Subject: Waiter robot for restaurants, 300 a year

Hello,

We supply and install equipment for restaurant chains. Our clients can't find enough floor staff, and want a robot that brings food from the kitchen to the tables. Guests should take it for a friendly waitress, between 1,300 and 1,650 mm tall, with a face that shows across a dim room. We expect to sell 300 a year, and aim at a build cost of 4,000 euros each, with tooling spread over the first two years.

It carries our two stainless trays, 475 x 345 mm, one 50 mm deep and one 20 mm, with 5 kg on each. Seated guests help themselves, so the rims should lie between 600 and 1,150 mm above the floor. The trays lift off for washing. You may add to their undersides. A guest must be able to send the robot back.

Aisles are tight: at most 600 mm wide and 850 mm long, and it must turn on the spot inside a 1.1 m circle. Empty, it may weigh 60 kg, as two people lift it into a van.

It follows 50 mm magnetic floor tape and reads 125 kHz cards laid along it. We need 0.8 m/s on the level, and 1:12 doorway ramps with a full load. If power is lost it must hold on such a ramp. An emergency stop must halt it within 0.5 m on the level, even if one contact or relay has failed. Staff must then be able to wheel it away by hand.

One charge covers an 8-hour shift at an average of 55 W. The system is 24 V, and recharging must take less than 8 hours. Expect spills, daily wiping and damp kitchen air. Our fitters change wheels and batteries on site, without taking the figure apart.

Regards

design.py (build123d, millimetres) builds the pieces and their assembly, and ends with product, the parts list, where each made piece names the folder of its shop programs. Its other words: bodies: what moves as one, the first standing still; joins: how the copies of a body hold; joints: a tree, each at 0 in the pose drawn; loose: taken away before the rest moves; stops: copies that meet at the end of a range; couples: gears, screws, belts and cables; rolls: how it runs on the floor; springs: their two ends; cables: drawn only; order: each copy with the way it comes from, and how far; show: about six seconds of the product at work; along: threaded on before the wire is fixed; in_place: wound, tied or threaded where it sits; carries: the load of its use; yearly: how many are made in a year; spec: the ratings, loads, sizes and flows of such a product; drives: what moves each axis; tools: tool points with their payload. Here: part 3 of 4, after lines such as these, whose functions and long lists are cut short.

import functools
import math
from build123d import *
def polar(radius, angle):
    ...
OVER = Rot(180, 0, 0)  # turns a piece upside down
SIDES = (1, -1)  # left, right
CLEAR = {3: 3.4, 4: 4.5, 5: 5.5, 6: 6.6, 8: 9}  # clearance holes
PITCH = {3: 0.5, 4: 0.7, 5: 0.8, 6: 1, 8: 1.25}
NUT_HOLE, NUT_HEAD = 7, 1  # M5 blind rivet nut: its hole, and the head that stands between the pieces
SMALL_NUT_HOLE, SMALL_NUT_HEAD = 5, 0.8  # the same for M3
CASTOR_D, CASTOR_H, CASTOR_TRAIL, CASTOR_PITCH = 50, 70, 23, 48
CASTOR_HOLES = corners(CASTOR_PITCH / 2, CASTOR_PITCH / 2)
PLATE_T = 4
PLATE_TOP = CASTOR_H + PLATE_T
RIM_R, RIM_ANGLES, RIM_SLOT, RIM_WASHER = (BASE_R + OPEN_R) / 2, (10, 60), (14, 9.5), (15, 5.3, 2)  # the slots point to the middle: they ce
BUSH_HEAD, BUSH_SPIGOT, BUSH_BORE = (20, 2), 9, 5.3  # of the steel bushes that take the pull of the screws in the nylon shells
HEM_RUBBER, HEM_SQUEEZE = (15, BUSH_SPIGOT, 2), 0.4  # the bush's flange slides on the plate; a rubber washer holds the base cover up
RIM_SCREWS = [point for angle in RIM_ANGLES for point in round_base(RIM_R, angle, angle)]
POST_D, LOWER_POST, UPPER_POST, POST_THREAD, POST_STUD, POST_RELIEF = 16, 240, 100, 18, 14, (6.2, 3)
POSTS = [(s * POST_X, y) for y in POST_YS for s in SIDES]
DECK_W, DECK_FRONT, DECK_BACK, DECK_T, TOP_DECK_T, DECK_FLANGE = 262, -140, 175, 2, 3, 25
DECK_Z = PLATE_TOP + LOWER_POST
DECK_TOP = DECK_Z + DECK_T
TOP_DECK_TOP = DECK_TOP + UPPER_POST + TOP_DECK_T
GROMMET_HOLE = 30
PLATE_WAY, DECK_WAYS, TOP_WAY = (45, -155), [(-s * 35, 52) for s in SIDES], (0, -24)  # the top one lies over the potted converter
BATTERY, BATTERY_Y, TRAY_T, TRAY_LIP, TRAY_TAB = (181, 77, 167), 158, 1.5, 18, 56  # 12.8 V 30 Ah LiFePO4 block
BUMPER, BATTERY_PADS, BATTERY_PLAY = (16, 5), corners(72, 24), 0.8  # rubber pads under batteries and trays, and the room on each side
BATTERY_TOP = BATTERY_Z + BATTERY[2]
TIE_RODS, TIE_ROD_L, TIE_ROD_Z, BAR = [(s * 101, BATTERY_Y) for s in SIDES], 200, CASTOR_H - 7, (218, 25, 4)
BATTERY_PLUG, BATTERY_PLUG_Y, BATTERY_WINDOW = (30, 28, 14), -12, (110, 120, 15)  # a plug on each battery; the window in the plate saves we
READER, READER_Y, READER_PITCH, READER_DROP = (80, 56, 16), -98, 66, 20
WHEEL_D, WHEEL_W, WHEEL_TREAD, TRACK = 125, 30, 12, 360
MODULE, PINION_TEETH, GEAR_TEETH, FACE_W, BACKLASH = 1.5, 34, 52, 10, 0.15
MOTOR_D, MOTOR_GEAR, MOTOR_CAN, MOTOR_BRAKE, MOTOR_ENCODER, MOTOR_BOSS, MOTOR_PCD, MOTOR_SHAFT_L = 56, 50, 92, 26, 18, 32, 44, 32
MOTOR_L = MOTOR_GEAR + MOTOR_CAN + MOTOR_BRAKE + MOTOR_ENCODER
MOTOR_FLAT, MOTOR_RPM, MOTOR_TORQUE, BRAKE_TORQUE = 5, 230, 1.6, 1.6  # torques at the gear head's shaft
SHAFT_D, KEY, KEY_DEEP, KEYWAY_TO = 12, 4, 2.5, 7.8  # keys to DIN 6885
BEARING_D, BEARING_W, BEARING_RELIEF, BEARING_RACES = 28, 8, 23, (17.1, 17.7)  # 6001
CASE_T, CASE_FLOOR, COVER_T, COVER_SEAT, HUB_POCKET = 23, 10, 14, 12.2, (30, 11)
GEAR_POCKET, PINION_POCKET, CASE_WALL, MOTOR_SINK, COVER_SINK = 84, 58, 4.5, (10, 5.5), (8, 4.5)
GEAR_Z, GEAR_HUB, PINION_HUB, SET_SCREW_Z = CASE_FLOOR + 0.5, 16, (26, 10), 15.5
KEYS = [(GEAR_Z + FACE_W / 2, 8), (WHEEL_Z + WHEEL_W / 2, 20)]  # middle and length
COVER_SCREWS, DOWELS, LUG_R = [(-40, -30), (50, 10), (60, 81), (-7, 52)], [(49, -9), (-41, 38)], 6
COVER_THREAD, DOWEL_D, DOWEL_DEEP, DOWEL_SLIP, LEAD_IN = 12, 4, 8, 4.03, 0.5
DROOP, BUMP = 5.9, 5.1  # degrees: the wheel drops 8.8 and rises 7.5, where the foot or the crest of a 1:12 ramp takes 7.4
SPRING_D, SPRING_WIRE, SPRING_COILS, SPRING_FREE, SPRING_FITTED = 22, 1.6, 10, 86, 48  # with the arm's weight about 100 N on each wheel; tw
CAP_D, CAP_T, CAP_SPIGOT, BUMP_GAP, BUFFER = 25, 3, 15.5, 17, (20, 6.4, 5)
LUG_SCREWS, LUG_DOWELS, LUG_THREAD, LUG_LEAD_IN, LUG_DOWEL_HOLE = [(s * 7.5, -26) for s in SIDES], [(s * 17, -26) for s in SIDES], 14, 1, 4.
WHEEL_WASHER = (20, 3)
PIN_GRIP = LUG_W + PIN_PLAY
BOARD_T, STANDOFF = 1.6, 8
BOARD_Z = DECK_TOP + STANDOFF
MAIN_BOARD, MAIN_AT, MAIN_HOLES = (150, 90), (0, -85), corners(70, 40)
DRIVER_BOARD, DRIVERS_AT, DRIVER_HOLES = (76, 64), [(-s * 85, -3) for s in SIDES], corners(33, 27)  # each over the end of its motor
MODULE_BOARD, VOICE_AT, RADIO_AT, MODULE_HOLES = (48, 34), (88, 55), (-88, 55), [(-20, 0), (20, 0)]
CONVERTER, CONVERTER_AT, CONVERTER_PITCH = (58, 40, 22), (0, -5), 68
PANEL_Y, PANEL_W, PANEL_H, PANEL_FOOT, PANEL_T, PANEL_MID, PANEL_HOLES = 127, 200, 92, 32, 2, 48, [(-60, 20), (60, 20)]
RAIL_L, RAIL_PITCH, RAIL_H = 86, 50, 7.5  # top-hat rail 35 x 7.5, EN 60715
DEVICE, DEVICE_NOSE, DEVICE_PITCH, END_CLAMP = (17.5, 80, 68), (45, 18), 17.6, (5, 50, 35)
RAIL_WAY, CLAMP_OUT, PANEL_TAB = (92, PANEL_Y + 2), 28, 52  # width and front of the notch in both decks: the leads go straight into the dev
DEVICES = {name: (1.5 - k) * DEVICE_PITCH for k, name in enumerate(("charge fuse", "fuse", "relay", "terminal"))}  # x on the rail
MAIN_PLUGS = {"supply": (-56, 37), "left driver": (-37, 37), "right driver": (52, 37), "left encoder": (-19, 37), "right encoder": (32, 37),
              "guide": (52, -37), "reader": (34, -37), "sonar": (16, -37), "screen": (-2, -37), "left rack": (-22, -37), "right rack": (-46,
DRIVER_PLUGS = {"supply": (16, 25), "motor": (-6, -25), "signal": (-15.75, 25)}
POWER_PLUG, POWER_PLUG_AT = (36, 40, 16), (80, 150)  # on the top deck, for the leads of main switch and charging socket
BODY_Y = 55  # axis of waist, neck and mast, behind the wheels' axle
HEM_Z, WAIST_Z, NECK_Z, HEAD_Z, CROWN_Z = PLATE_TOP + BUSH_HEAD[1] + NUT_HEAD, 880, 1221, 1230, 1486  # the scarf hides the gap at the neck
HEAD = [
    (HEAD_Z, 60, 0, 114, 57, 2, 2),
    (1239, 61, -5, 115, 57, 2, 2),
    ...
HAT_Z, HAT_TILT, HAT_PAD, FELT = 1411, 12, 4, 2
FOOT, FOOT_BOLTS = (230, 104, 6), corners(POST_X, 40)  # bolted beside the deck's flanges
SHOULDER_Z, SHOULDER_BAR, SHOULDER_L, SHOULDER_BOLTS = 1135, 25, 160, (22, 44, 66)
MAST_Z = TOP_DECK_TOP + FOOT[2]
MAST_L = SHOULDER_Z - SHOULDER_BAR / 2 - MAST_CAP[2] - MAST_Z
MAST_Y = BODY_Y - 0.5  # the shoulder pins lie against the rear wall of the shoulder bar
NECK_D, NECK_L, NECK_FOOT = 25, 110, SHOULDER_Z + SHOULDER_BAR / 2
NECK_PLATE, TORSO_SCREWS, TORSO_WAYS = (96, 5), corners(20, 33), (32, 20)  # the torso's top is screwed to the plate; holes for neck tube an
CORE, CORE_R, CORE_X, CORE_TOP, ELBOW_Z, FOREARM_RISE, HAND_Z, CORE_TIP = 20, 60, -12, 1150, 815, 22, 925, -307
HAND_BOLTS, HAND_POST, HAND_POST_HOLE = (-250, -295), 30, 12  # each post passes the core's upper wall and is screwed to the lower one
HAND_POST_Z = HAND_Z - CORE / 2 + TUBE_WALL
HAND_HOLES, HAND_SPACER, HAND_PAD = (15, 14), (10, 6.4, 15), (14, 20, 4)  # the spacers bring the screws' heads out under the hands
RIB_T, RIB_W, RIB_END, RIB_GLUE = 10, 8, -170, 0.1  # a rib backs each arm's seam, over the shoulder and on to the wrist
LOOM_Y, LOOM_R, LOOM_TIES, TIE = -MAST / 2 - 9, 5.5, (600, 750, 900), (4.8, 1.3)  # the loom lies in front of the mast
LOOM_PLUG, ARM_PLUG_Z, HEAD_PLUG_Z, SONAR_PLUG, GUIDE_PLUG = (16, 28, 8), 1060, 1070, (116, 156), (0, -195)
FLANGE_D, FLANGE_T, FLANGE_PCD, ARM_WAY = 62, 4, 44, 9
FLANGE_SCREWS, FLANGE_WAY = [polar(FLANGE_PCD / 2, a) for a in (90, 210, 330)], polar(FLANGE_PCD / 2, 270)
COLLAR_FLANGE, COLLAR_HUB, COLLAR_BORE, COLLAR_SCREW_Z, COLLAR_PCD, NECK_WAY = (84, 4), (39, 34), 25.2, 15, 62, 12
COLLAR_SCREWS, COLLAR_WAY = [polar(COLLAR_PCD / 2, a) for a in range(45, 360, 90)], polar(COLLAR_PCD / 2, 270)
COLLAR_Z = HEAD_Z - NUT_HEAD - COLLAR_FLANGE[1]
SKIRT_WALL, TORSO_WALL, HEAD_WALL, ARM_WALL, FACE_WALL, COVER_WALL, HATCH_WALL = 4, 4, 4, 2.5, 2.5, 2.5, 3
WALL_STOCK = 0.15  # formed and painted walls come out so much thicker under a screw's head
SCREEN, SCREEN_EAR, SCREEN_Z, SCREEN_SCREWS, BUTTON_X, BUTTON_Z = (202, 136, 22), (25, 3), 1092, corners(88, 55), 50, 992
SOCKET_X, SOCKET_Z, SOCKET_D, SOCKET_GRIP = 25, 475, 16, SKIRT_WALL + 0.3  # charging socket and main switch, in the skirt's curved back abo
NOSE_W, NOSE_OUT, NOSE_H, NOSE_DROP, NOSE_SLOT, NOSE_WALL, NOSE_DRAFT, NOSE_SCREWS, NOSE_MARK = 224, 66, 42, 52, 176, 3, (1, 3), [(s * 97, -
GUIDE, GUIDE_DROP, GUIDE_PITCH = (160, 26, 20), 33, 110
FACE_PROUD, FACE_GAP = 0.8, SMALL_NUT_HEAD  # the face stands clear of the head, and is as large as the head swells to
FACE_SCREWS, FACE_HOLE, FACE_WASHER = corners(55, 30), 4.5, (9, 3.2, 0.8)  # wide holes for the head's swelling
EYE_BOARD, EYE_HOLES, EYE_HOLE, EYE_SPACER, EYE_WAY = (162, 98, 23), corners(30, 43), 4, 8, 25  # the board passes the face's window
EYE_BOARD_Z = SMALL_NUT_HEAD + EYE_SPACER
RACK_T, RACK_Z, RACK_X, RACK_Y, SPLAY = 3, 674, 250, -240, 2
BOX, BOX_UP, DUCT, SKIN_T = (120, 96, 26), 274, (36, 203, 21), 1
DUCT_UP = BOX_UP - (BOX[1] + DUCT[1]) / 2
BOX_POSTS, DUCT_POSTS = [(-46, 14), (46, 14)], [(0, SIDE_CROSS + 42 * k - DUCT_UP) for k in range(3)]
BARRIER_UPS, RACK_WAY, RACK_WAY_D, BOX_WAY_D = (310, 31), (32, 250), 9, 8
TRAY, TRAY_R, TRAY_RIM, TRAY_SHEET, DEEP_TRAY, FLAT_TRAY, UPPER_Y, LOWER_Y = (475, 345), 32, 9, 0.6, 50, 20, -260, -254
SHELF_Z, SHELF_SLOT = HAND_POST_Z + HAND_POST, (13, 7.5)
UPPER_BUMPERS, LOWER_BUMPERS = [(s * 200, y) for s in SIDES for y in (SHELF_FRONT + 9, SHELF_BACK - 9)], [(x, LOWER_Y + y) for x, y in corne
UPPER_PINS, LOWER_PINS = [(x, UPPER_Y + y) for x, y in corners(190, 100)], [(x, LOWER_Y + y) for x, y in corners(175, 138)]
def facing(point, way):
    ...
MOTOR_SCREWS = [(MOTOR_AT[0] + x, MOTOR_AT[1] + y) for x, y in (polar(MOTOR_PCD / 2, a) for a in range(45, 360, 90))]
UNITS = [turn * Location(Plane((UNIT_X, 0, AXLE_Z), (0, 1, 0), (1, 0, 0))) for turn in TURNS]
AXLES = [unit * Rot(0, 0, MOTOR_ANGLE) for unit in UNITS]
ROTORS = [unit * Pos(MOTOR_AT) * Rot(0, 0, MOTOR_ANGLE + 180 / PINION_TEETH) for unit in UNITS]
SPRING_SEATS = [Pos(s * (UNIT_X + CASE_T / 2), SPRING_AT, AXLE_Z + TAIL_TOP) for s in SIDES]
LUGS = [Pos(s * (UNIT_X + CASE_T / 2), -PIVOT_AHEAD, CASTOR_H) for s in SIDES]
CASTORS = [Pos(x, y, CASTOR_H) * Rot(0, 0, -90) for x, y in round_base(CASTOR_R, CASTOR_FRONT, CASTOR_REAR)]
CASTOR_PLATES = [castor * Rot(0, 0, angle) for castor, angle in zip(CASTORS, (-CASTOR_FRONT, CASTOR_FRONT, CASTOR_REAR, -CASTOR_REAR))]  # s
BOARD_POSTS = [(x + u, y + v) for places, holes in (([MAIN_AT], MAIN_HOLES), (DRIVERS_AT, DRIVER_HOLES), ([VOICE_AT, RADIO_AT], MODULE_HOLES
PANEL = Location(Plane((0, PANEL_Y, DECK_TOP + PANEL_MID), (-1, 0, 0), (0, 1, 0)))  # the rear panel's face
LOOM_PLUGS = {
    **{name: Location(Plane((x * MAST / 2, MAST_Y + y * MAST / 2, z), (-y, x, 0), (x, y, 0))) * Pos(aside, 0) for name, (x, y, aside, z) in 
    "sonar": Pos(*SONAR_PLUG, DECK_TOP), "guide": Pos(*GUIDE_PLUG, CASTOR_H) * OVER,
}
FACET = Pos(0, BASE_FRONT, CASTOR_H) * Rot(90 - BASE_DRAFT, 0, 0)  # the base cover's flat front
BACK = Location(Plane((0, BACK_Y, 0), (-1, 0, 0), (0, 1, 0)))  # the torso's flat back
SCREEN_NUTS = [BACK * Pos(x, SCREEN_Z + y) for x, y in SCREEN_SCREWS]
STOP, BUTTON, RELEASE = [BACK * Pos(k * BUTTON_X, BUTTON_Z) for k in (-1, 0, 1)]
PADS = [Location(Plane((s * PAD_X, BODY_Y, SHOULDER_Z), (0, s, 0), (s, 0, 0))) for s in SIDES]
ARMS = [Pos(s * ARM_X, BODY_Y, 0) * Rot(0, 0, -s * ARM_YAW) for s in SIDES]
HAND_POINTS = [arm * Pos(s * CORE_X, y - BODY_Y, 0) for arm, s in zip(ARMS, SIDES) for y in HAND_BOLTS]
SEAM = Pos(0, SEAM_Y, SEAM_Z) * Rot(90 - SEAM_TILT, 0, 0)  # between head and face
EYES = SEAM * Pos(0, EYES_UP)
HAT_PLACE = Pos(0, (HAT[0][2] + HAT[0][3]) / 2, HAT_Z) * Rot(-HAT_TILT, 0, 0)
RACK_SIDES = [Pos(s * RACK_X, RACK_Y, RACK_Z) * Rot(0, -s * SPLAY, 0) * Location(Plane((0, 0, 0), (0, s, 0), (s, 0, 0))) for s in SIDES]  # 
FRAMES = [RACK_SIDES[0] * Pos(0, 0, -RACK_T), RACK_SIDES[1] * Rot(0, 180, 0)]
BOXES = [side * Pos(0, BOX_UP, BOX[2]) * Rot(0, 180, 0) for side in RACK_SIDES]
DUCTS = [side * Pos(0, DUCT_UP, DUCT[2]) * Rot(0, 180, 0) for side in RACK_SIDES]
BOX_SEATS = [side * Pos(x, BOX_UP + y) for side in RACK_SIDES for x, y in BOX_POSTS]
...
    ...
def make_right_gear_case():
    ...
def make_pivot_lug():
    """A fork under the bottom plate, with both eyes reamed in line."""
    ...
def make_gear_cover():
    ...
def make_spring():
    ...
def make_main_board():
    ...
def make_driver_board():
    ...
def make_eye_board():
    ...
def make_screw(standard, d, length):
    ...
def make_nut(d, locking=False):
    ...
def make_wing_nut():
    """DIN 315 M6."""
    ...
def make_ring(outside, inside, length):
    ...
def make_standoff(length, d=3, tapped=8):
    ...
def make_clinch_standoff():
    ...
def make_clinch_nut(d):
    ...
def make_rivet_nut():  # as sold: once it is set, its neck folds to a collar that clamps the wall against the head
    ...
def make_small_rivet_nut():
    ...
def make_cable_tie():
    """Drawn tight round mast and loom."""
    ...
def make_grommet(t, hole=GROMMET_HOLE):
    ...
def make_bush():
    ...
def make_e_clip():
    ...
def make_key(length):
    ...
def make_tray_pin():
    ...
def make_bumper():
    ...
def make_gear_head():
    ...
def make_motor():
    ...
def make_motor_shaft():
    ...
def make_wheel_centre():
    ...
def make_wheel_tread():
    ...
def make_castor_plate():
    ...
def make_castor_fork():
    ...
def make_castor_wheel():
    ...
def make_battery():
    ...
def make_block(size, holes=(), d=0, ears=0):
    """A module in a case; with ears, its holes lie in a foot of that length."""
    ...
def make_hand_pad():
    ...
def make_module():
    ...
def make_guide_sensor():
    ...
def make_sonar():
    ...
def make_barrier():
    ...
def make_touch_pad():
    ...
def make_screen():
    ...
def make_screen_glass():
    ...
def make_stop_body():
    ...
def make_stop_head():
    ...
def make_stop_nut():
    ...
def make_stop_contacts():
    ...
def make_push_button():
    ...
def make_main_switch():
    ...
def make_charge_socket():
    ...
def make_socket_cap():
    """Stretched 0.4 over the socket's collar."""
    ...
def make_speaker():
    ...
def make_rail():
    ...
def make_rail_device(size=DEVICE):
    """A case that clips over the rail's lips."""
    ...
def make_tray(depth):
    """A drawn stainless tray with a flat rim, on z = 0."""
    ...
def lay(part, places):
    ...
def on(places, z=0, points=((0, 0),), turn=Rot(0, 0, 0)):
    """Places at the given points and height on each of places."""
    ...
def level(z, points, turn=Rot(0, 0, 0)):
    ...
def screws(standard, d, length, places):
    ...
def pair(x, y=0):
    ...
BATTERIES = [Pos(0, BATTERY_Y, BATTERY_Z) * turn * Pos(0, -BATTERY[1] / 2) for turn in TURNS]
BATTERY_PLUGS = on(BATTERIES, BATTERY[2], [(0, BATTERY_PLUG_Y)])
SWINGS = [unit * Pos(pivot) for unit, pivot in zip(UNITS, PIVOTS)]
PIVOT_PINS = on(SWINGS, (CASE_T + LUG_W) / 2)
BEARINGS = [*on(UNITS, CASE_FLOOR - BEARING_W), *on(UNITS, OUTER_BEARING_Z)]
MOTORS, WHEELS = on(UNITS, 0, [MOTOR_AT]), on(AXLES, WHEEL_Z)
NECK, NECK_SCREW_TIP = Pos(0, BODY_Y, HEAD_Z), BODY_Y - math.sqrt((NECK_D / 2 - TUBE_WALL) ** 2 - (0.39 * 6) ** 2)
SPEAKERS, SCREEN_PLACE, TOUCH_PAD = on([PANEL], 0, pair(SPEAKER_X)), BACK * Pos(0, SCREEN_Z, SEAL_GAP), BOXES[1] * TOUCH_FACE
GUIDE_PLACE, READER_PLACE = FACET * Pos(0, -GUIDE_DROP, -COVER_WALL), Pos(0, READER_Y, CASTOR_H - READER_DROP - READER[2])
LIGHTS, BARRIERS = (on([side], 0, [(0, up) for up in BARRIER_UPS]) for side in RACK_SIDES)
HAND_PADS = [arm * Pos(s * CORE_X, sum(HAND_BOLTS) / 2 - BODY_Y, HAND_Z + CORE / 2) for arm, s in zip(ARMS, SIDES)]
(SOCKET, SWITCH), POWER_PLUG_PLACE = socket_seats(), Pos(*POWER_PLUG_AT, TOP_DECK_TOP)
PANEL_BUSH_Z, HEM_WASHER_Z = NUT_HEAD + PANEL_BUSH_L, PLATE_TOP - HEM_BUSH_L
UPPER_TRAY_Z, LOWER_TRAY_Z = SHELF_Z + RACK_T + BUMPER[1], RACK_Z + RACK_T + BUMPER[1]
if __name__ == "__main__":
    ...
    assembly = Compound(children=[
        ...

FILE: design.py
        *lay(make_clinch_nut(6), level(PLATE_TOP, CASTOR_NUTS)),  # Castor nut
        *lay(make_castor_plate(), CASTOR_PLATES),  # Castor plate
        *lay(make_castor_fork(), CASTORS),  # Castor fork
        *lay(make_castor_wheel(), CASTORS),  # Castor wheel
        *screws("ISO7380", 6, 10, on(CASTOR_PLATES, -2, CASTOR_HOLES, OVER)),  # Castor screw
        *lay(make_pivot_lug(), LUGS),  # Pivot lug
        *lay(make_ring(DOWEL_D, 0, DOWEL_DEEP + PLATE_T), on(LUGS, -DOWEL_DEEP, LUG_DOWELS)),  # Lug dowel
        *screws("ISO4762", 6, 16, on(LUGS, PLATE_T, LUG_SCREWS)),  # Lug screw
        UNITS[0] * make_left_gear_case(),  # Left gear case-1
        UNITS[1] * make_right_gear_case(),  # Right gear case-1
        *lay(make_bush(), [*on(SWINGS, CASE_T), *on(SWINGS, turn=OVER)]),  # Pivot bush
        *lay(make_ring(DOWEL_D, 0, 2 * DOWEL_DEEP), on(UNITS, CASE_T - DOWEL_DEEP, DOWELS)),  # Dowel
        *lay(make_gear_head(), MOTORS),  # Motor gear head
        *lay(make_motor(), MOTORS),  # Motor
        *lay(make_motor_shaft(), ROTORS),  # Motor shaft
        *screws("ISO4762", 5, 12, on(UNITS, CASE_FLOOR - MOTOR_SINK[1], MOTOR_SCREWS)),  # Motor screw
        *lay(make_pinion(), on(ROTORS, GEAR_Z)),  # Pinion
        *screws("ISO4026", 5, 8, on(ROTORS, GEAR_Z + SET_SCREW_Z, [(MOTOR_FLAT + 8, 0)], Rot(0, 90, 0))),  # Pinion screw, thread lock
        *lay(make_ring(BEARING_D, BEARING_RACES[1], BEARING_W), BEARINGS),  # Bearing outer ring
        *lay(make_ring(BEARING_RACES[0], SHAFT_D, BEARING_W), BEARINGS),  # Bearing inner ring
        *lay(make_axle(), AXLES),  # Axle
        *lay(make_key(KEYS[0][1]), on(AXLES, KEYS[0][0], [(SHAFT_D / 2 - KEY_DEEP, 0)], Rot(0, 90, 0))),  # Gear key
        *lay(make_wheel_gear(), on(AXLES, GEAR_Z)),  # Wheel gear
        *lay(make_gear_cover(), on(UNITS, CASE_T)),  # Gear cover
        *screws("ISO4762", 4, 20, on(UNITS, CASE_T + COVER_T - COVER_SINK[1], COVER_SCREWS)),  # Gear cover screw
        *lay(make_wheel_spacer(), AXLES),  # Wheel spacer
        *lay(make_key(KEYS[1][1]), on(AXLES, KEYS[1][0], [(SHAFT_D / 2 - KEY_DEEP, 0)], Rot(0, 90, 0))),  # Wheel key
        *lay(make_wheel_centre(), WHEELS),  # Wheel centre
        *lay(make_wheel_tread(), WHEELS),  # Wheel tread
        *lay(make_wheel_washer(), on(WHEELS, WHEEL_W)),  # Wheel washer
        *screws("ISO7380", 4, 10, on(WHEELS, WHEEL_W + WHEEL_WASHER[1])),  # Wheel screw, thread lock
        *lay(make_pivot_pin(), PIVOT_PINS),  # Pivot pin
        *lay(make_e_clip(), on(PIVOT_PINS, -PIN_GRIP - 1, turn=Rot(0, 0, 90))),  # Pivot clip
        *screws("ISO4017", 6, 100, level(CASTOR_H, GUIDE_BOLTS, OVER)),  # Guide bolt
        *lay(make_ring(*BUFFER), level(PLATE_TOP, GUIDE_BOLTS)),  # Droop buffer
        *lay(make_spring(), SPRING_SEATS),  # Spring
        *lay(make_spring_cap(), SPRING_SEATS),  # Spring cap
        *lay(make_nut(6, True), on(SPRING_SEATS, SPRING_FITTED + CAP_T)),  # Spring nut
        READER_PLACE * make_block(READER, pair(READER_PITCH / 2), CLEAR[4]),  # Card reader-1
        *lay(make_ring(8, 4.3, READER_DROP), on([READER_PLACE], READER[2], pair(READER_PITCH / 2))),  # Reader spacer
        *screws("ISO7045", 4, 40, on([READER_PLACE], 0, pair(READER_PITCH / 2), OVER)),  # Reader screw
        Pos(0, BATTERY_Y, PLATE_TOP) * make_battery_tray(),  # Battery tray-1
        *screws("ISO4026", 6, TIE_ROD_L, level(TIE_ROD_Z + TIE_ROD_L, TIE_RODS)),  # Tie rod
        *lay(make_nut(6), [*level(PLATE_TOP + TRAY_T, TIE_RODS), *level(CASTOR_H, TIE_RODS, OVER)]),  # Tie rod nut
        *lay(make_bumper(), on(BATTERIES, -BUMPER[1], BATTERY_PADS, OVER)),  # Battery pad
        *lay(make_battery(), BATTERIES),  # Battery
        *lay(make_block(BATTERY_PLUG), BATTERY_PLUGS),  # Battery plug
        Pos(0, BATTERY_Y, BATTERY_TOP) * make_battery_bar(),  # Battery bar-1
        *lay(make_wing_nut(), level(BATTERY_TOP + BAR[2], TIE_RODS, Rot(0, 0, 90))),  # Battery bar nut
        *lay(make_lower_post(), level(PLATE_TOP, POSTS)),  # Lower post
        *lay(make_upper_post(), level(DECK_TOP, POSTS)),  # Upper post
        *screws("ISO7380", 8, 16, [*level(CASTOR_H, POSTS, OVER), *level(TOP_DECK_TOP, POSTS)]),  # Post screw
        Pos(0, 0, DECK_Z) * make_middle_deck(),  # Middle deck-1
        *lay(make_grommet(DECK_T), level(DECK_Z, DECK_WAYS)),  # Deck grommet
        *lay(make_clinch_standoff(), level(DECK_Z, BOARD_POSTS)),  # Board standoff
        *lay(make_clinch_nut(4), level(DECK_Z, DECK_NUTS, OVER)),  # Deck nut
        Pos(*MAIN_AT, BOARD_Z) * make_main_board(),  # Main board-1
        *lay(make_driver_board(), level(BOARD_Z, DRIVERS_AT)),  # Driver board
        Pos(*VOICE_AT, BOARD_Z) * make_module(),  # Voice module-1
        Pos(*RADIO_AT, BOARD_Z) * make_module(),  # Radio module-1
        *screws("ISO7045", 3, 6, level(BOARD_Z + BOARD_T, BOARD_POSTS)),  # Board screw
        Pos(*CONVERTER_AT, DECK_TOP) * make_block(CONVERTER, pair(CONVERTER_PITCH / 2), CLEAR[4], CONVERTER_PITCH + 10),  # Converter-1
        *screws("ISO7380", 4, 8, on([Pos(CONVERTER_AT)], DECK_TOP + 3, pair(CONVERTER_PITCH / 2))),  # Converter screw
        PANEL * Pos(0, 0, -PANEL_T) * make_rear_panel(),  # Rear panel-1
        *lay(make_clinch_nut(3), on([PANEL], -PANEL_T, PANEL_NUTS[3], OVER)),  # Speaker nut
        *lay(make_clinch_nut(4), on([PANEL], -PANEL_T, PANEL_NUTS[4], OVER)),  # Rail nut
        *screws("ISO7380", 4, 6, level(DECK_TOP + PANEL_T, DECK_NUTS[:2])),  # Panel screw
        *lay(make_speaker(), SPEAKERS),  # Speaker
        *screws("ISO7045", 3, 6, on([PANEL], 0.8, PANEL_NUTS[3])),  # Speaker screw
        PANEL * make_rail(),  # Mounting rail-1
        *screws("ISO7380", 4, 6, on([PANEL], 1, PANEL_NUTS[4])),  # Rail screw
        PANEL * Pos(-DEVICES["charge fuse"], 0) * make_rail_device(),  # Charge fuse-1
        PANEL * Pos(-DEVICES["fuse"], 0) * make_rail_device(),  # Fuse-1
        PANEL * Pos(-DEVICES["relay"], 0) * make_rail_device(),  # Drive relay-1
        PANEL * Pos(-DEVICES["terminal"], 0) * make_rail_device(),  # Terminal block-1
        *lay(make_rail_device(END_CLAMP), on([PANEL], 0, pair(2 * DEVICE_PITCH + END_CLAMP[0] / 2))),  # End clamp
        Pos(0, 0, TOP_DECK_TOP) * Rot(0, 180, 0) * make_top_deck(),  # Top deck-1
        Pos(*TOP_WAY, TOP_DECK_TOP - TOP_DECK_T) * make_grommet(TOP_DECK_T),  # Top grommet-1
        Pos(0, MAST_Y, TOP_DECK_TOP) * make_mast_foot(),  # Mast foot-1
        Pos(0, MAST_Y, MAST_Z) * make_mast(),  # Mast-1
        Pos(0, MAST_Y, MAST_Z + MAST_L) * make_mast_cap(),  # Mast cap-1
        Pos(0, MAST_Y, SHOULDER_Z) * Rot(0, 90, 0) * make_shoulder_bar(),  # Shoulder bar-1
        Pos(0, BODY_Y, NECK_FOOT) * make_neck_tube(),  # Neck tube-1
        Pos(0, BODY_Y, NECK_Z - TORSO_WALL - NECK_PLATE[1]) * make_neck_plate(),  # Neck plate-1
        *screws("ISO7380", 8, 20, on([Pos(0, MAST_Y)], MAST_Z, FOOT_BOLTS)),  # Mast screw
        *lay(make_nut(8, True), on([Pos(0, MAST_Y)], TOP_DECK_TOP - TOP_DECK_T, FOOT_BOLTS, OVER)),  # Mast nut
        *lay(make_cable_tie(), [Pos(0, MAST_Y, z) for z in LOOM_TIES]),  # Cable tie
        *lay(make_block(LOOM_PLUG), LOOM_PLUGS.values()),  # Loom plug
        POWER_PLUG_PLACE * make_block(POWER_PLUG),  # Power plug-1
        *lay(make_hem_bush(), level(PLATE_TOP, RIM_SCREWS)),  # Hem bush
        Pos() * make_skirt(),  # Skirt-1
        *lay(make_rivet_nut(), level(HEM_Z, RIM_SCREWS, OVER)),  # Hem rivet nut
        *lay(make_rivet_nut(), hatch_seats()),  # Hatch rivet nut
        *lay(make_sonar(), sonar_seats()),  # Ultrasonic sensor
        Pos() * make_hatch_seal(),  # Hatch seal-1
        Pos() * make_hatch(),  # Hatch-1
        *lay(make_panel_bush(), on([*hatch_seats(), *SCREEN_NUTS], PANEL_BUSH_Z)),  # Panel bush
        *screws("ISO7380", 5, 20, on(hatch_seats(), PANEL_BUSH_Z + BUSH_HEAD[1])),  # Hatch screw
        Pos() * make_base_cover(),  # Base cover-1
        *lay(make_ring(*HEM_RUBBER), level(HEM_WASHER_Z, RIM_SCREWS)),  # Hem rubber washer
        *lay(make_ring(*RIM_WASHER), level(HEM_WASHER_Z, RIM_SCREWS, OVER)),  # Hem washer
        *screws("ISO7380", 5, 30, level(HEM_WASHER_Z - RIM_WASHER[2], RIM_SCREWS, OVER)),  # Hem screw
        FACET * Rot(-90, 0, 0) * Pos(0, 0, -NOSE_DROP) * make_nose(),  # Nose guard-1
        *screws("TAPPING", 3.5, 13, on([FACET], -COVER_WALL, NOSE_SCREWS, OVER)),  # Nose screw
        GUIDE_PLACE * make_guide_sensor(),  # Guide sensor-1
        *screws("ISO7045", 3, 10, on([GUIDE_PLACE], COVER_WALL, pair(GUIDE_PITCH / 2))),  # Guide sensor screw
        SOCKET * make_charge_socket(),  # Charge socket-1
        SOCKET * Pos(0, 0, -SOCKET_GRIP) * OVER * make_ring(21, SOCKET_D, 3),  # Charge socket nut-1
        SOCKET * make_socket_cap(),  # Charge socket cap-1
        SWITCH * make_main_switch(),  # Main switch-1
        SWITCH * Pos(0, 0, -SOCKET_GRIP) * OVER * make_ring(21, SOCKET_D, 3),  # Main switch nut-1
        Pos() * make_torso(),  # Torso-1
        *screws("ISO7380", 5, 12, on([Pos(0, BODY_Y)], NECK_Z, TORSO_SCREWS)),  # Torso screw
        STOP * make_stop_body(),  # Emergency stop button body-1
        STOP * make_stop_head(),  # Emergency stop button head-1
        STOP * Pos(0, 0, 2 - TORSO_WALL) * make_stop_nut(),  # Emergency stop button nut-1
        STOP * make_stop_contacts(),  # Emergency stop button contacts-1
        BUTTON * make_push_button(),  # Power button-1
        BUTTON * Pos(0, 0, -TORSO_WALL) * OVER * make_ring(27, 22, 3),  # Power button nut-1
        RELEASE * make_push_button(),  # Brake release button-1
        RELEASE * Pos(0, 0, -TORSO_WALL) * OVER * make_ring(27, 22, 3),  # Brake release button nut-1
        *lay(make_rivet_nut(), SCREEN_NUTS),  # Screen rivet nut
        BACK * Pos(0, SCREEN_Z) * make_screen_seal(),  # Screen seal-1
        SCREEN_PLACE * make_screen(),  # Touch screen-1
        SCREEN_PLACE * make_screen_glass(),  # Touch screen glass-1
        *screws("ISO7380", 5, 20, on(SCREEN_NUTS, PANEL_BUSH_Z + BUSH_HEAD[1])),  # Screen screw
        *lay(make_arm_core(), [arm * Pos(s * CORE_X, 0) for arm, s in zip(ARMS, SIDES)]),  # Arm core
        *lay(make_shoulder_pin(), [Location(Plane((0, BODY_Y, SHOULDER_Z), (0, 1, 0), (s, 0, 0))) for s in SIDES]),  # Shoulder pin
        *lay(make_shoulder_flange(), on(PADS, ARM_WALL)),  # Shoulder flange
        *lay(make_hand_pad(), HAND_PADS),  # Hand pad
        *lay(make_seam_rib(), [arm * Location(Plane.YZ.offset(-RIB_T / 2)) for arm in ARMS]),  # Seam rib
        ARMS[0] * make_left_inner_arm(),  # Left inner arm-1
        ARMS[0] * make_left_outer_arm(),  # Left outer arm-1
        ARMS[1] * make_right_inner_arm(),  # Right inner arm-1
        ARMS[1] * make_right_outer_arm(),  # Right outer arm-1
        *lay(make_grommet(ARM_WALL + FLANGE_T, ARM_WAY), on(PADS, ARM_WALL + FLANGE_T, [FLANGE_WAY], OVER)),  # Shoulder grommet
        *screws("ISO7380", 4, 8, on(PADS, -WALL_STOCK, FLANGE_SCREWS, OVER)),  # Flange screw
        *screws("ISO7380", 8, 16, [facing((s * x, MAST_Y + SHOULDER_BAR / 2, SHOULDER_Z), (0, 1, 0)) for s in SIDES for x in SHOULDER_BOLTS]),  # Shoulder screw
        Pos() * make_head(),  # Head-1
        *lay(make_rivet_nut(), on([NECK], 0, COLLAR_SCREWS, OVER)),  # Neck rivet nut
        Pos(0, BODY_Y, COLLAR_Z) * make_neck_collar(),  # Neck collar-1
        NECK * Pos(*COLLAR_WAY, -NUT_HEAD) * OVER * make_grommet(COLLAR_FLANGE[1], NECK_WAY),  # Collar grommet-1
        *screws("ISO7380", 5, 20, on([Pos(0, BODY_Y)], COLLAR_Z, COLLAR_SCREWS, OVER)),  # Collar screw
        facing((0, NECK_SCREW_TIP + 30, COLLAR_Z + COLLAR_SCREW_Z), (0, 1, 0)) * make_screw("ISO4026", 6, 30),  # Neck screw-1
        *lay(make_small_rivet_nut(), on([EYES], 0, EYE_HOLES)),  # Eye rivet nut
        *lay(make_ring(6, 3.2, EYE_SPACER), on([EYES], SMALL_NUT_HEAD, EYE_HOLES)),  # Eye board spacer
        EYES * Pos(0, 0, EYE_BOARD_Z) * make_eye_board(),  # Eye board-1
        *screws("ISO7380", 3, 25, on([EYES], EYE_BOARD_Z + BOARD_T, EYE_HOLES)),  # Eye board screw
        *lay(make_small_rivet_nut(), on([EYES], 0, FACE_SCREWS)),  # Face rivet nut
        SEAM * make_face_carrier(),  # Face carrier-1
        *lay(make_ring(*FACE_WASHER), on([EYES], FACE_GAP + FACE_WALL, FACE_SCREWS)),  # Face washer
        *screws("ISO7380", 3, 16, on([EYES], FACE_GAP + FACE_WALL + FACE_WASHER[2], FACE_SCREWS)),  # Face screw
        SEAM * make_chin(),  # Chin-1
        SEAM * make_eye_frame(),  # Eye frame-1
        SEAM * make_visor(),  # Visor-1
        Pos(0, HEAD[-1][4], CROWN_Z) * make_ring(16, 0, HAT_PAD),  # Hat pad-1
        HAT_PLACE * make_hat(),  # Hat-1
        badge_seat() * make_badge(),  # Badge-1
        Pos() * make_scarf(),  # Scarf-1
        *lay(make_side_frame(), FRAMES),  # Side frame
        Pos(0, 0, RACK_Z) * make_lower_shelf(),  # Lower shelf-1
        Pos(0, 0, SHELF_Z) * make_upper_shelf(),  # Upper shelf-1
        *lay(make_barrier(), LIGHTS),  # Tray light
        *lay(make_barrier(), BARRIERS),  # Tray sensor
        BOXES[0] * make_sensor_box(),  # Sensor box-1
        BOXES[1] * make_touch_box(),  # Touch box-1
        *lay(make_grommet(RACK_T, RACK_WAY_D), [side * Pos(-s * RACK_WAY[0], RACK_WAY[1], -RACK_T) for side, s in zip(RACK_SIDES, SIDES)]),  # Frame grommet
        *lay(make_grommet(SKIN_T, BOX_WAY_D), [box * BOX_WAY for box in BOXES]),  # Box grommet
        TOUCH_PAD * make_touch_pad(),  # Touch pad-1
        *lay(make_sensor_duct(), DUCTS),  # Sensor duct
        *lay(make_standoff(BOX[2] - SKIN_T), BOX_SEATS),  # Box standoff
        *lay(make_standoff(DUCT[2] - SKIN_T), DUCT_SEATS),  # Duct standoff
        *screws("ISO7380", 3, 8, on([*BOX_SEATS, *DUCT_SEATS], -RACK_T, turn=OVER)),  # Frame screw
        *screws("ISO7380", 3, 8, [*on(BOX_SEATS, BOX[2]), *on(DUCT_SEATS, DUCT[2])]),  # Box screw
        *lay(make_standoff(HAND_POST, 6, HAND_POST / 2), on(HAND_POINTS, HAND_POST_Z)),  # Hand post
        *lay(make_grommet(ARM_WALL, HAND_HOLES[0]), [point * Pos(0, 0, hand_seat(y, 1).Z - ARM_WALL) for point, y in zip(HAND_POINTS, 2 * HAND_BOLTS)]),  # Hand grommet
        *lay(make_ring(*HAND_SPACER), on(HAND_POINTS, HAND_Z - CORE / 2, turn=OVER)),  # Hand spacer
        *screws("ISO7380", 6, 25, on(HAND_POINTS, HAND_Z - CORE / 2 - HAND_SPACER[2], turn=OVER)),  # Hand screw
        *screws("ISO7380", 6, 10, on(HAND_POINTS, SHELF_Z + RACK_T)),  # Shelf screw
        *lay(make_bumper(), [*level(SHELF_Z + RACK_T, UPPER_BUMPERS, OVER), *level(RACK_Z + RACK_T, LOWER_BUMPERS, OVER)]),  # Tray bumper
        Pos(0, UPPER_Y, UPPER_TRAY_Z) * make_tray(DEEP_TRAY),  # Upper tray-1
        Pos(0, LOWER_Y, LOWER_TRAY_Z) * make_tray(FLAT_TRAY),  # Lower tray-1

        *lay(make_tray_pin(), [*level(UPPER_TRAY_Z, UPPER_PINS, OVER), *level(LOWER_TRAY_Z, LOWER_PINS, OVER)]),  # Tray pin
    ])

# ---------------------------------------------------------------- product
UP, DOWN, FRONT, REAR = [0, 0, 1], [0, 0, -1], [0, -1, 0], [0, 1, 0]
HANDS = ("left", "right")
CORNERS = [f"{end} {hand}" for end in ("front", "rear") for hand in HANDS]
CASES = ("Left gear case-1", "Right gear case-1")
STEEL, STAINLESS, ALUMINIUM, SHELL = "mild steel S235", "stainless steel 304", "aluminium 6061-T6", "#f4f2ec paint"
CASTOR = "swivel castor, top plate 60 x 60, 50 x 20 rubber, 40 kg"
GEAR_MOTOR = f"planetary gear motor 56 mm, 24 V, 2.2 A, {MOTOR_RPM} rpm, {MOTOR_TORQUE} N m, with Hall encoder, suppressor and a spring-applied brake of 5 W that holds {BRAKE_TORQUE} N m at the shaft"
WHEEL = "drive wheel 125 x 30, bore 12 with keyway, polyurethane on aluminium, 120 kg"
STOP_BUTTON = "emergency stop button 22 mm, 40 mm head, twist release, 2 NC"
POWER_BUTTON = "stainless on-off button with nut, for a 22 mm hole, 36 deep, 5 A"
RELEASE_BUTTON = "stainless momentary push button with nut, flush, 1 NO, for a 22 mm hole, 36 deep, 5 A"
CHARGE_SOCKET = "charging socket with nut and rubber cap, for a 16 mm hole, 3 shrouded female contacts, 7 A"
MAIN_SWITCH = "push-on push-off circuit breaker with nut, for a 16 mm hole, 36 deep, 10 A, 32 V DC"
TOUCH_SCREEN = "touch screen 7 inch in a case with four ears, RS-485, 12 V, 3 W"
GROMMETS = {  # panel and hole
    "Plate": (PLATE_T, GROMMET_HOLE), "Deck": (DECK_T, GROMMET_HOLE), "Top": (TOP_DECK_T, GROMMET_HOLE),
    "Shoulder": (ARM_WALL + FLANGE_T, ARM_WAY), "Collar": (COLLAR_FLANGE[1], NECK_WAY), "Frame": (RACK_T, RACK_WAY_D), "Box": (SKIN_T, BOX_WAY_D), "Hand": (ARM_WALL, HAND_HOLES[0]),
}
CLINCHED = [("Castor nut", len(CASTOR_NUTS), "Bottom plate-1"), ("Board standoff", len(BOARD_POSTS), "Middle deck-1"), ("Deck nut", 4, "Middle deck-1"), ("Speaker nut", 8, "Rear panel-1"), ("Rail nut", 2, "Rear panel-1")]
RATIO = GEAR_TEETH / PINION_TEETH


def made(name, material, finish, **more):
    return {name: {"folder": name.lower().replace(" ", "_"), "material": material, "finish": finish, **more}}


def unit(name, sold_as, material, finish, grams, **more):
    return {name: {"bought": sold_as, "material": material, "finish": finish, "grams": grams, **more}}


def standard(sold_as, *names, **more):
    return {name: {"bought": sold_as, **more} for name in names}


def thread(d, start, end, at=(0, 0), male=False, pitch=None):
    return {"male": male, "d": d, "pitch": pitch or PITCH[d], "from": [*at, start], "to": [*at, end]}


def copies(name, count, first=1):
    return [f"{name}-{k}" for k in range(first, first + count)]


def share(i, **counts):
    """The copies that belong to the left (0) or right (1) side, so many of each piece."""
    return [copy for name, count in counts.items() for copy in copies(name.replace("_", " "), count, 1 + i * count)]


def xyz(point):
    return [round(v, 3) for v in (point.position if isinstance(point, Location) else point)]


def way(place, along=(0, 0, 1)):
    return [round(v, 5) for v in (place * Pos(along)).position - place.position]


def put(names, start, travel=40):
    return {"put": [names] if isinstance(names, str) else names, "from": start, "travel": travel}


def through_waist(name):
    return {"put": [name], "path": [[0, -85, 0], [0, 0, -160]]}


def each(name, places, travel=40, first=1):
    """One step for each copy, from the z of its place."""
    return [put(f"{name}-{k}", way(place), travel) for k, place in enumerate(places, first)]


def group(name, first, *steps):
    return {"group": name, "steps": [{"put": [first]}, *steps]}


def bearing(k):
    return [f"Bearing outer ring-{k}", f"Bearing inner ring-{k}"]


def drive_order(i):
    hand, n, out, inward, key = HANDS[i], i + 1, way(UNITS[i]), way(UNITS[i] * OVER), way(AXLES[i], (1, 0, 0))
    return [
        group(f"{hand} lug", f"Pivot lug-{n}", put(share(i, Lug_dowel=2), UP)), put(f"@{hand} lug", DOWN), put(share(i, Lug_screw=2), UP),
        put(f"Guide bolt-{n}", DOWN, 110), put(f"Droop buffer-{n}", UP, 110),
        group(
            f"{hand} drive", CASES[i],
            put([f"Pivot bush-{n}", *share(i, Dowel=2)], out), put(f"Pivot bush-{n + 2}", inward),
            put(share(i, Motor_gear_head=1, Motor=1, Motor_shaft=1), inward, 50), put(share(i, Motor_screw=4), out),
            put(f"Pinion-{n}", out), put(f"Pinion screw, thread lock-{n}", way(ROTORS[i], (1, 0, 0)), 15),
            group(f"{hand} axle", f"Axle-{n}", put(f"Gear key-{n}", key, 10), put(f"Wheel gear-{n}", inward), put(bearing(n), inward), put(bearing(n + 2), out, 60)),
            put(f"@{hand} axle", out, 50), put(f"Gear cover-{n}", out, 60), put(share(i, Gear_cover_screw=4), out),
            put(f"Wheel spacer-{n}", out, 50), put(f"Wheel key-{n}", key, 10),
        ),
        put(f"@{hand} drive", UP, 170), put(f"Pivot pin-{n}", out, 60), put(f"Pivot clip-{n}", DOWN, 25),
        put(f"Spring-{n}", UP, 80), put(f"Spring cap-{n}", UP, 80), put(f"Spring nut-{n}", UP),
    ]


def wheel_order(i):
    """From below, as a worn wheel is changed."""
    n, s = i + 1, SIDES[i]
    return [{"put": share(i, Wheel_centre=1, Wheel_tread=1), "path": [[s * (WHEEL_W + 0.5), 0, 0], [0, 0, -WHEEL_D - 20]]}, put(f"Wheel washer-{n}", [s, 0, 0], 15), put(f"Wheel screw, thread lock-{n}", [s, 0, 0], 15)]


def arm_order(i):
    hand, n, out, inward = HANDS[i], i + 1, way(PADS[i]), way(PADS[i] * OVER)
    return [
        group(
            f"{hand} arm", f"Arm core-{n}", put(f"Shoulder pin-{n}", inward), put(f"Shoulder flange-{n}", inward, 200),
            put(f"Hand pad-{n}", UP), put(f"{hand.title()} inner arm-1", inward, 230), put(share(i, Flange_screw=3, Shoulder_grommet=1), inward), put(share(i, Hand_grommet=2), UP),
            put(f"Seam rib-{n}", way(ARMS[i], (SIDES[i], 0, 0))), put(f"{hand.title()} outer arm-1", way(ARMS[i], (SIDES[i], 0, 0)), 60),
        ),
        put(f"@{hand} arm", out, 200),
    ]


def rack_order(i):
    out, inward = way(RACK_SIDES[i]), way(RACK_SIDES[i] * OVER)
    return [
        put([*share(i, Frame_grommet=1, Box_standoff=2, Duct_standoff=3), *copies(("Tray light", "Tray sensor")[i], 2)], out), put([*share(i, Frame_screw=2), *copies("Frame screw", 3, 5 + 3 * i)], inward),
        put(("@sensor box", "@touch box")[i], out), put(f"Sensor duct-{i + 1}", out), put([*share(i, Box_screw=2), *copies("Box screw", 3, 5 + 3 * i)], out),
    ]


def drive_joints(i):
    hand = HANDS[i]
    return [
        {"name": f"{hand} swing", "type": "hinge", "on": "frame", "moves": f"{hand} swing arm", "at": xyz(SWINGS[i]), "axis": [1, 0, 0], "range": [-DROOP, BUMP]},
        {"name": f"{hand} wheel", "type": "hinge", "on": f"{hand} swing arm", "moves": f"{hand} wheel", "at": xyz(UNITS[i]), "axis": [1, 0, 0]},
        {"name": f"{hand} rotor", "type": "hinge", "on": f"{hand} swing arm", "moves": f"{hand} rotor", "at": xyz(ROTORS[i]), "axis": [1, 0, 0]},
    ]


def castor_joints(end, place):
    return [
        {"name": f"{end} castor swivel", "type": "hinge", "on": "frame", "moves": f"{end} castor fork", "at": xyz(place), "axis": UP},
        {"name": f"{end} castor wheel", "type": "hinge", "on": f"{end} castor fork", "moves": f"{end} castor wheel", "at": xyz(place * Pos(-CASTOR_TRAIL, 0, CASTOR_D / 2 - CASTOR_H)), "axis": [1, 0, 0]},
    ]


def lead(d, *points, finish="black rubber", first="frame"):
    """A cable through points or places; its first two lie on the body named first."""
    line = [Vector(xyz(point)) for point in points]
    runs = [(b - a).normalized() for a, b in zip(line, line[1:])]
    ways = [runs[0], *[(a + b).normalized() for a, b in zip(runs, runs[1:])], runs[-1]]
    return {"d": d, "finish": finish, "through": [[first if k < 2 else "frame", xyz(point), xyz(along)] for k, (point, along) in enumerate(zip(line, ways))]}


def rise(x, y, z, high=24):
    return [(x, y, z), (x, y, z + high)]


def main_plug(name, high=28):
    return rise(MAIN_AT[0] + MAIN_PLUGS[name][0], MAIN_AT[1] + MAIN_PLUGS[name][1], BOARD_Z + BOARD_T, high)


def driver_plug(i, name, aside=0, high=28):
    return rise(DRIVERS_AT[i][0] + DRIVER_PLUGS[name][0] + aside, DRIVERS_AT[i][1] + DRIVER_PLUGS[name][1], BOARD_Z + BOARD_T, high)


def clamp(device, up, aside=0):
    """Straight out of a terminal in the upper (1) or lower (-1) end face of a device on the rail."""
    return [(DEVICES[device] + aside, PANEL_Y + CLAMP_OUT, DECK_TOP + PANEL_MID + up * (DEVICE[1] / 2 + out)) for out in (0, 10, 16)]


def pole(i, s):
    return [BATTERIES[i] * Pos(s * (BATTERY[0] / 2 - 12), 12 - BATTERY[1] / 2, BATTERY[2] + z) for z in (-4, 12)]


def battery_plug(i, s, end):
    """Out of the battery's (-1) or the robot's (1) end of the plug on a battery."""
    return [BATTERY_PLUGS[i] * Pos(6 * s, end * (BATTERY_PLUG[1] / 2 + out), BATTERY_PLUG[2] / 2) for out in (0, 8)]


def power_plug(pole, end):
    """Out of the rail's (-1) or the skirt's (1) end of the power plug. Poles 0 to 2 are the charger's plus, minus and inhibit, 3 and 4 the main switch's."""
    return [POWER_PLUG_PLACE * Pos(6 * (pole - 2), end * (POWER_PLUG[1] / 2 + out), POWER_PLUG[2] / 2) for out in (0, 14)]


def loom_plug(name, end, aside=0):
    """Out of one end of an in-line plug; on the mast -1 is the lower."""
    return [LOOM_PLUGS[name] * Pos(aside, end * (LOOM_PLUG[1] / 2 + out), LOOM_PLUG[2] / 2) for out in (0, 10)]


def over_deck(*points):
    return [(x, y, DECK_TOP + up) for x, y, up in points]


def round_panel(s, up):
    """From behind the rail forward, past the rear panel's edge and the post."""
    return over_deck(*[(s * x, y, up) for x, y in ((60, 204), (104, 172), (120, PANEL_Y), (117, 85))])


def from_rail(device, up, aside, s, high):
    """From a terminal through the deck's notch, back in a loop, and forward on one side at that height."""
    start = clamp(device, up, aside)
    x, y, z = start[-1]
    return [*start, (x + 4 * s, y + 20, z + 18 * up), (x / 2 + 26 * s, y + 48, z - 4 * up), *round_panel(s, high)]


def to_rail(pole, device, aside=0):
    """From the power plug in an arch down to a device's upper terminal."""
    start, end = power_plug(pole, -1), clamp(device, 1, aside)
    (u, v, w), (x, y, z) = start[-1].position, end[-1]
    return [*start, (u - 14, v - 15, w + 12 + 3 * pole), (x + 14, y - 14, z + 26 + 3 * pole), *end[::-1]]


def hole(point, z, aside=(0, 0)):
    """Up through a grommet."""
    return [(point[0] + aside[0], point[1] + aside[1], z + up) for up in (-14, 18)]


def power_leads():
    red, top = {"finish": "red rubber"}, DECK_TOP + CONVERTER[2]
    return [
        *[lead(3, *pole(i, s), BATTERIES[i] * Pos(36 * s, -42, BATTERY[2] + 14), *battery_plug(i, s, -1)[::-1], **(red if s > 0 else {})) for i in (0, 1) for s in SIDES],
        lead(3, *battery_plug(0, 1, 1), (6, BATTERY_Y, BATTERY_TOP + 12), *battery_plug(1, -1, 1)[::-1], **red),
        lead(3, *battery_plug(1, 1, 1), *over_deck((0, 164, -42)), *clamp("fuse", -1, -2)[::-1], **red),
        lead(3, *battery_plug(0, -1, 1), *over_deck((-17, 148, -42)), *clamp("terminal", -1)[::-1]),
        lead(3, *clamp("fuse", -1, 1), *over_deck(*[(x, PANEL_Y + CLAMP_OUT, -17.5) for x in (15.5, 24.5)]), *clamp("charge fuse", -1, 4)[::-1], **red),
        *[lead(3, *on([SWITCH], -36, [(3 * s, 0)]), *on([SWITCH], -48, [(3 * s, 0)]), (56 + 4 * s, 206, SOCKET_Z - 28), *power_plug(k, 1)[::-1], **red) for k, s in ((3, -1), (4, 1))],
        lead(5, *on([SOCKET], -14), *on([SOCKET], -30), (20, 212, SOCKET_Z - 34), (62, 198, TOP_DECK_TOP + 10), *power_plug(1, 1)[::-1]),
        lead(3, *to_rail(3, "fuse"), **red), lead(3, *to_rail(4, "relay", -2), **red), lead(2, *to_rail(0, "charge fuse"), **red), lead(2, *to_rail(1, "terminal", -4)),
        *[lead(3, *from_rail("relay", -1, 2 * s, s, 24), *driver_plug(i, "supply", -2, 40)[::-1], **red) for i, s in ((0, -1), (1, 1))],
        *[lead(3, *from_rail("terminal", 1, 2 + 2 * s, s, 66), *driver_plug(i, "supply", 2, 32)[::-1]) for i, s in ((0, -1), (1, 1))],
        lead(2, *from_rail("relay", 1, 2, 1, 74), *over_deck((50, 34, 60)), *rise(CONVERTER_AT[0] + 8, CONVERTER_AT[1] + 12, top, 14)[::-1], **red),
        lead(2, *from_rail("terminal", -1, -5, -1, 34), *over_deck((-50, 34, 46)), *rise(CONVERTER_AT[0] - 8, CONVERTER_AT[1] + 12, top, 14)[::-1]),
        lead(3, *from_rail("relay", -1, 6, 1, 44), *over_deck((116, -40, 56)), *main_plug("relay")[::-1]),
        lead(4, *power_plug(2, -1), *over_deck((70, 100, 126), (50, 108, 142), (44, 150, 134), (46, 192, 100)), *round_panel(1, 56), *over_deck((60, -10, 70)), *main_plug("charger", 44)[::-1]),  # inhibit, and the brakes' standby supply
    ]


def drive_leads(i):
    hand, end, x = HANDS[i], -MOTOR_L - 5, DECK_WAYS[i][0]

    def from_motor(aside):
        return [*[MOTORS[i] * Pos(aside, 10, end - z) for z in (0, 12)], MOTORS[i] * Pos(aside, 45, end - 30), *hole(DECK_WAYS[i], DECK_Z - 10, (0, aside))]

    return [
        lead(6, *from_motor(5), *over_deck((1.5 * x, 40, 48)), *driver_plug(i, "motor", 0, 36)[::-1], first=f"{hand} swing arm"),  # motor and brake
        lead(4, *from_motor(-5), *over_deck((x, 15, 62)), *main_plug(f"{hand} encoder", 40)[::-1], first=f"{hand} swing arm", finish="grey rubber"),
        lead(4, *driver_plug(i, "signal", 0, 22), *main_plug(f"{hand} driver")[::-1], finish="grey rubber"),
    ]


def deck_leads():
    grey, top = {"finish": "grey rubber"}, BOARD_Z + BOARD_T + 7
    return [
        lead(2, *rise(CONVERTER_AT[0] - 22, CONVERTER_AT[1] + 12, DECK_TOP + CONVERTER[2], 10), *rise(CONVERTER_AT[0] - CONVERTER_PITCH / 2, CONVERTER_AT[1], DECK_TOP + 5, 24)[::-1]),  # minus to the chassis
        lead(4, *rise(CONVERTER_AT[0] - 18, CONVERTER_AT[1] - 10, DECK_TOP + CONVERTER[2]), *main_plug("supply", 36)[::-1]),
        *[lead(4, *rise(x, y - 12, top), *over_deck((1.25 * x, -20, 46)), *main_plug(name)[::-1], **grey) for name, (x, y) in (("voice", VOICE_AT), ("radio", RADIO_AT))],
        *[lead(1.6, *rise(VOICE_AT[0] + k + s, VOICE_AT[1] - 12, top, 16), *[speaker * Pos(0, 3 * s, z) for z in (-48, -32)], **grey) for k, speaker in zip((-7, 6), SPEAKERS) for s in SIDES],
    ]


def hem_leads():
    def to_board(name):
        x = main_plug(name)[0][0]
        return [(x, DECK_FRONT - 22, DECK_Z - 20), (x, DECK_FRONT - 14, DECK_Z + 34), *main_plug(name)[::-1]]

    tails = [[place * Pos(0, 0, z) for z in (-20, -40)] for place in sonar_seats()]
    return [
        lead(4, *on([GUIDE_PLACE], -GUIDE[2]), *on([GUIDE_PLACE], -GUIDE[2] - 10), *loom_plug("guide", 1)[::-1]),
        lead(4, *loom_plug("guide", -1), (22, -158, 48), *hole(PLATE_WAY, CASTOR_H, (0, -5)), *to_board("guide")),
        lead(4, *[READER_PLACE * Pos(28, -READER[1] / 2 - y, READER[2] / 2) for y in (0, 12)], *hole(PLATE_WAY, CASTOR_H, (0, 5)), *to_board("reader")),
        *[lead(3, *a, *b[::-1]) for a, b in zip(tails, tails[1:])],
        lead(3, *tails[-1], (180, -160, 185), (200, 0, 240), *over_deck((180, 130, -16), (140, 196, 2)), *loom_plug("sonar", 1)[::-1]),
        lead(3, *loom_plug("sonar", -1), *over_deck((124, 105, 12), (126, -40, 30), (70, -108, 56)), *main_plug("sonar", 40)[::-1]),
    ]


def loom(k, top):
    """The place of the kth cable in the loom, where six lie round one: through the top deck and up the mast's front."""
    x, y = polar(LOOM_R if k < 6 else 0, 60 * k)
    return [*hole(TOP_WAY, TOP_DECK_TOP - TOP_DECK_T, (x, y)), *[(x, MAST_Y + LOOM_Y + y, z) for z in (540, 570, *LOOM_TIES, top)]]


def mast_leads():
    def to_back(k, s, name, aside=0):
        return [*loom(k, 920), (s * 27, 34, 965 - 2 * aside), (s * 26, 76, 1005 - 2 * aside), *loom_plug(name, -1, aside)[::-1]]

    def to_button(name, button, deep, aside=0):
        start, x = loom_plug(name, 1, aside), button.position.X
        return [*start, ((start[0].position.X + x) / 2, 96, 1092), (x, 92, 1040), *on([button], -deep - 22), *on([button], -deep)]

    return [
        lead(4, *main_plug("stop", 40), *over_deck((30, -50, 68)), *to_back(1, 1, "stop")),
        lead(4, *to_button("stop", STOP, 47)),
        lead(4, *rise(CONVERTER_AT[0], CONVERTER_AT[1] - 10, DECK_TOP + CONVERTER[2], 18), *to_back(2, -1, "buttons", -3)),
        lead(4, *to_button("buttons", BUTTON, 36, -3)),
        lead(3, *main_plug("release", 44), *to_back(6, -1, "buttons", 3)),
        lead(3, *to_button("buttons", RELEASE, 36, 3)),
        lead(4, *main_plug("screen", 36), *loom(5, 950), (36, 34, 1000), (38, 90, 1060), *on([SCREEN_PLACE], -25), SCREEN_PLACE),
        lead(4, *main_plug("eyes", 40), *over_deck((-30, -54, 68)), *loom(4, 1000), *loom_plug("eyes", -1)[::-1]),
        lead(4, *loom_plug("eyes", 1), *on([NECK], -110, [COLLAR_WAY]), *on([NECK], -45, [COLLAR_WAY]), *on([NECK], 35, [COLLAR_WAY]), (0, 52, 1325), *on([EYES], -28), *on([EYES], EYE_BOARD_Z)),
    ]


def rack_leads(i):
    s, side, name, tall = SIDES[i], RACK_SIDES[i], f"{HANDS[i]} rack", BOX[2] - 16
    arm = [ARMS[i] * Pos(s * x, y, z) for x, y, z in ((-22, -20, 1085), (4, -16, 1020), (8, -2, 900), (8, -28, 852), (8, -75, 848), (8, -250, 917), (6, -305, HAND_Z), (16, RACK_Y - RACK_WAY[0] - BODY_Y, HAND_Z))]
    upper, lower = [[side * Pos(x, up + y * v, tall) for x, v in ((0, 5.5), (0, 18))] for up, y in zip(BARRIER_UPS, (-1, 1))]
    leads = [
        lead(3, *main_plug(name, 32), *loom(3 * i, 970), (s * 26, 34, 1008), *loom_plug(name, -1)[::-1]),
        lead(3, *loom_plug(name, 1), (s * 55, BODY_Y, 1108), *[PADS[i] * Pos(*FLANGE_WAY, z) for z in (-30, -4, 6, 12)], *arm, *[side * Pos(-s * RACK_WAY[0], RACK_WAY[1], z) for z in (-6, 3)], side * Pos(-s * 18, 272, 16), *upper[::-1]),
        lead(3, *upper, *[side * Pos(x, y, tall) for x, y in ((0, 245), (0, 222), *[(9, DUCT_UP + y) for _, y in DUCT_POSTS[::-1]], (2, 60))], lower[0]),
    ]
    return leads + [lead(2, *on([TOUCH_PAD], -6), *on([TOUCH_PAD], -24), *upper[::-1])] * i


product = {
    "name": "Restaurant waiter delivery robot",
    "yearly": 300,
    "pieces": {
        **made("Skirt", "PA6", SHELL), **made("Torso", "PA6", SHELL), **made("Head", "PA6", SHELL),
        **made("Left outer arm", "ABS", SHELL), **made("Left inner arm", "ABS", SHELL), **made("Right outer arm", "ABS", SHELL), **made("Right inner arm", "ABS", SHELL),
        **made("Chin", "ABS", SHELL), **made("Eye frame", "ABS", "black plastic"), **made("Hatch", "ABS", SHELL), **made("Base cover", "ABS", "#e9e4d4 plastic"), **made("Nose guard", "ABS", "#e9e4d4 plastic"),
        **made("Visor", "acrylic", "#5e5858 smoked clear plastic"), **made("Hat", "felt", "#c2184b felt"), **made("Badge", "brass C260", "gold"),
        **made("Side frame", STAINLESS, "polished stainless"), **made("Lower shelf", STAINLESS, "polished stainless"), **made("Upper shelf", STAINLESS, "polished stainless"),
        **made("Sensor box", STAINLESS, "polished stainless"), **made("Touch box", STAINLESS, "polished stainless"), **made("Sensor duct", STAINLESS, "polished stainless"),
        **made("Bottom plate", STEEL, "zinc steel", threads=[thread(6, 0, PLATE_T, at) for at in GUIDE_BOLTS]),
        **made("Middle deck", STEEL, "zinc steel"), **made("Top deck", STEEL, "zinc steel"), **made("Rear panel", STEEL, "zinc steel"),
        **made("Battery tray", STEEL, "zinc steel"), **made("Battery bar", STEEL, "zinc steel"), **made("Pivot lug", ALUMINIUM, "aluminium"),
        **made("Lower post", STEEL, "zinc steel", threads=[thread(8, LOWER_POST, LOWER_POST - POST_THREAD), thread(8, 0, POST_THREAD)]),
        **made("Upper post", STEEL, "zinc steel", threads=[thread(8, -POST_STUD, -POST_RELIEF[1], male=True), thread(8, UPPER_POST, UPPER_POST - POST_THREAD)]),
        **made("Mast foot", STEEL, "dark grey paint"), **made("Mast", STEEL, "dark grey paint"), **made("Shoulder bar", STEEL, "dark grey paint"), **made("Neck tube", STEEL, "dark grey paint"),
        **made("Arm core", STEEL, "dark grey paint"), **made("Shoulder pin", STEEL, "dark grey paint"), **made("Shoulder flange", STEEL, "dark grey paint"),
        **made("Neck collar", ALUMINIUM, "aluminium"), **made("Left gear case", ALUMINIUM, "aluminium"), **made("Right gear case", ALUMINIUM, "aluminium"), **made("Gear cover", ALUMINIUM, "aluminium"),
        **made("Pinion", "steel C45", "steel"), **made("Wheel gear", "steel C45", "steel"), **made("Axle", "steel C45", "steel"), **made("Pivot pin", "steel C45", "steel"),
        **made("Wheel spacer", STEEL, "zinc steel"), **made("Wheel washer", STEEL, "zinc steel"), **made("Spring cap", "acetal (POM)", "black plastic"), **made("Spring", "spring steel", "steel"),
        **made("Main board", "FR4", "green"), **made("Driver board", "FR4", "green"), **made("Eye board", "FR4", "black"),
        **made("Mast cap", STEEL, "dark grey paint"), **made("Neck plate", STEEL, "dark grey paint"), **made("Seam rib", "ABS", "white plastic"),
        **made("Face carrier", "ABS", "black plastic"), **made("Hem bush", STEEL, "zinc steel"), **made("Panel bush", STEEL, "zinc steel"),
        **unit("Motor gear head", GEAR_MOTOR, "steel", "blackened steel", 650, threads=[thread(5, 0, -10, polar(MOTOR_PCD / 2, a)) for a in range(45, 360, 90)]),
        **unit("Motor", GEAR_MOTOR, "steel", "zinc steel", 1100), **unit("Motor shaft", GEAR_MOTOR, "steel", "steel", 35),
        **unit("Wheel centre", WHEEL, "aluminium", "aluminium", 280), **unit("Wheel tread", WHEEL, "rubber", "#b8541e rubber", 150),
        **unit("Castor plate", CASTOR, "zinc steel", "zinc steel", 86), **unit("Castor fork", CASTOR, "zinc steel", "zinc steel", 93), **unit("Castor wheel", CASTOR, "rubber", "grey", 33),
        **unit("Battery", "lithium iron phosphate battery 12.8 V 30 Ah, rated for use in series, with built-in 30 A BMS (protection, balancing, thermistor), 181 x 77 x 167, M5 terminals", "ABS", "black plastic", 3200),
        **unit("Converter", "DC-DC converter 24 V to 12 V, 5 A, with on-off input, potted", "aluminium", "aluminium", 110),
        **unit("Fuse", "rail fuse holder 10 x 38 with fuse 15 A, 32 V DC", "PA6", "white plastic", 60), **unit("Charge fuse", "rail fuse holder 10 x 38 with fuse 6 A, 32 V DC", "PA6", "white plastic", 60),
        **unit("Drive relay", "rail relay, coil 12 V 45 mA, 1 NO contact 16 A 30 V DC", "PA6", "blue plastic", 75), **unit("Terminal block", "rail distribution terminal block, 6 x 2.5 mm2", "PA6", "grey plastic", 45),
        **unit("Mounting rail", f"top-hat rail 35 x 7.5, EN 60715, {RAIL_L} long", "zinc steel", "zinc steel", 28), **unit("End clamp", "end clamp for top-hat rail, 5 wide, snap-on", "PA6", "grey plastic", 6),
        **unit("Voice module", "MP3 voice module with 2 x 3 W amplifier, serial, 5 V", "FR4", "blue plastic", 12), **unit("Radio module", "2.4 GHz serial radio module, 5 V", "FR4", "blue plastic", 10),
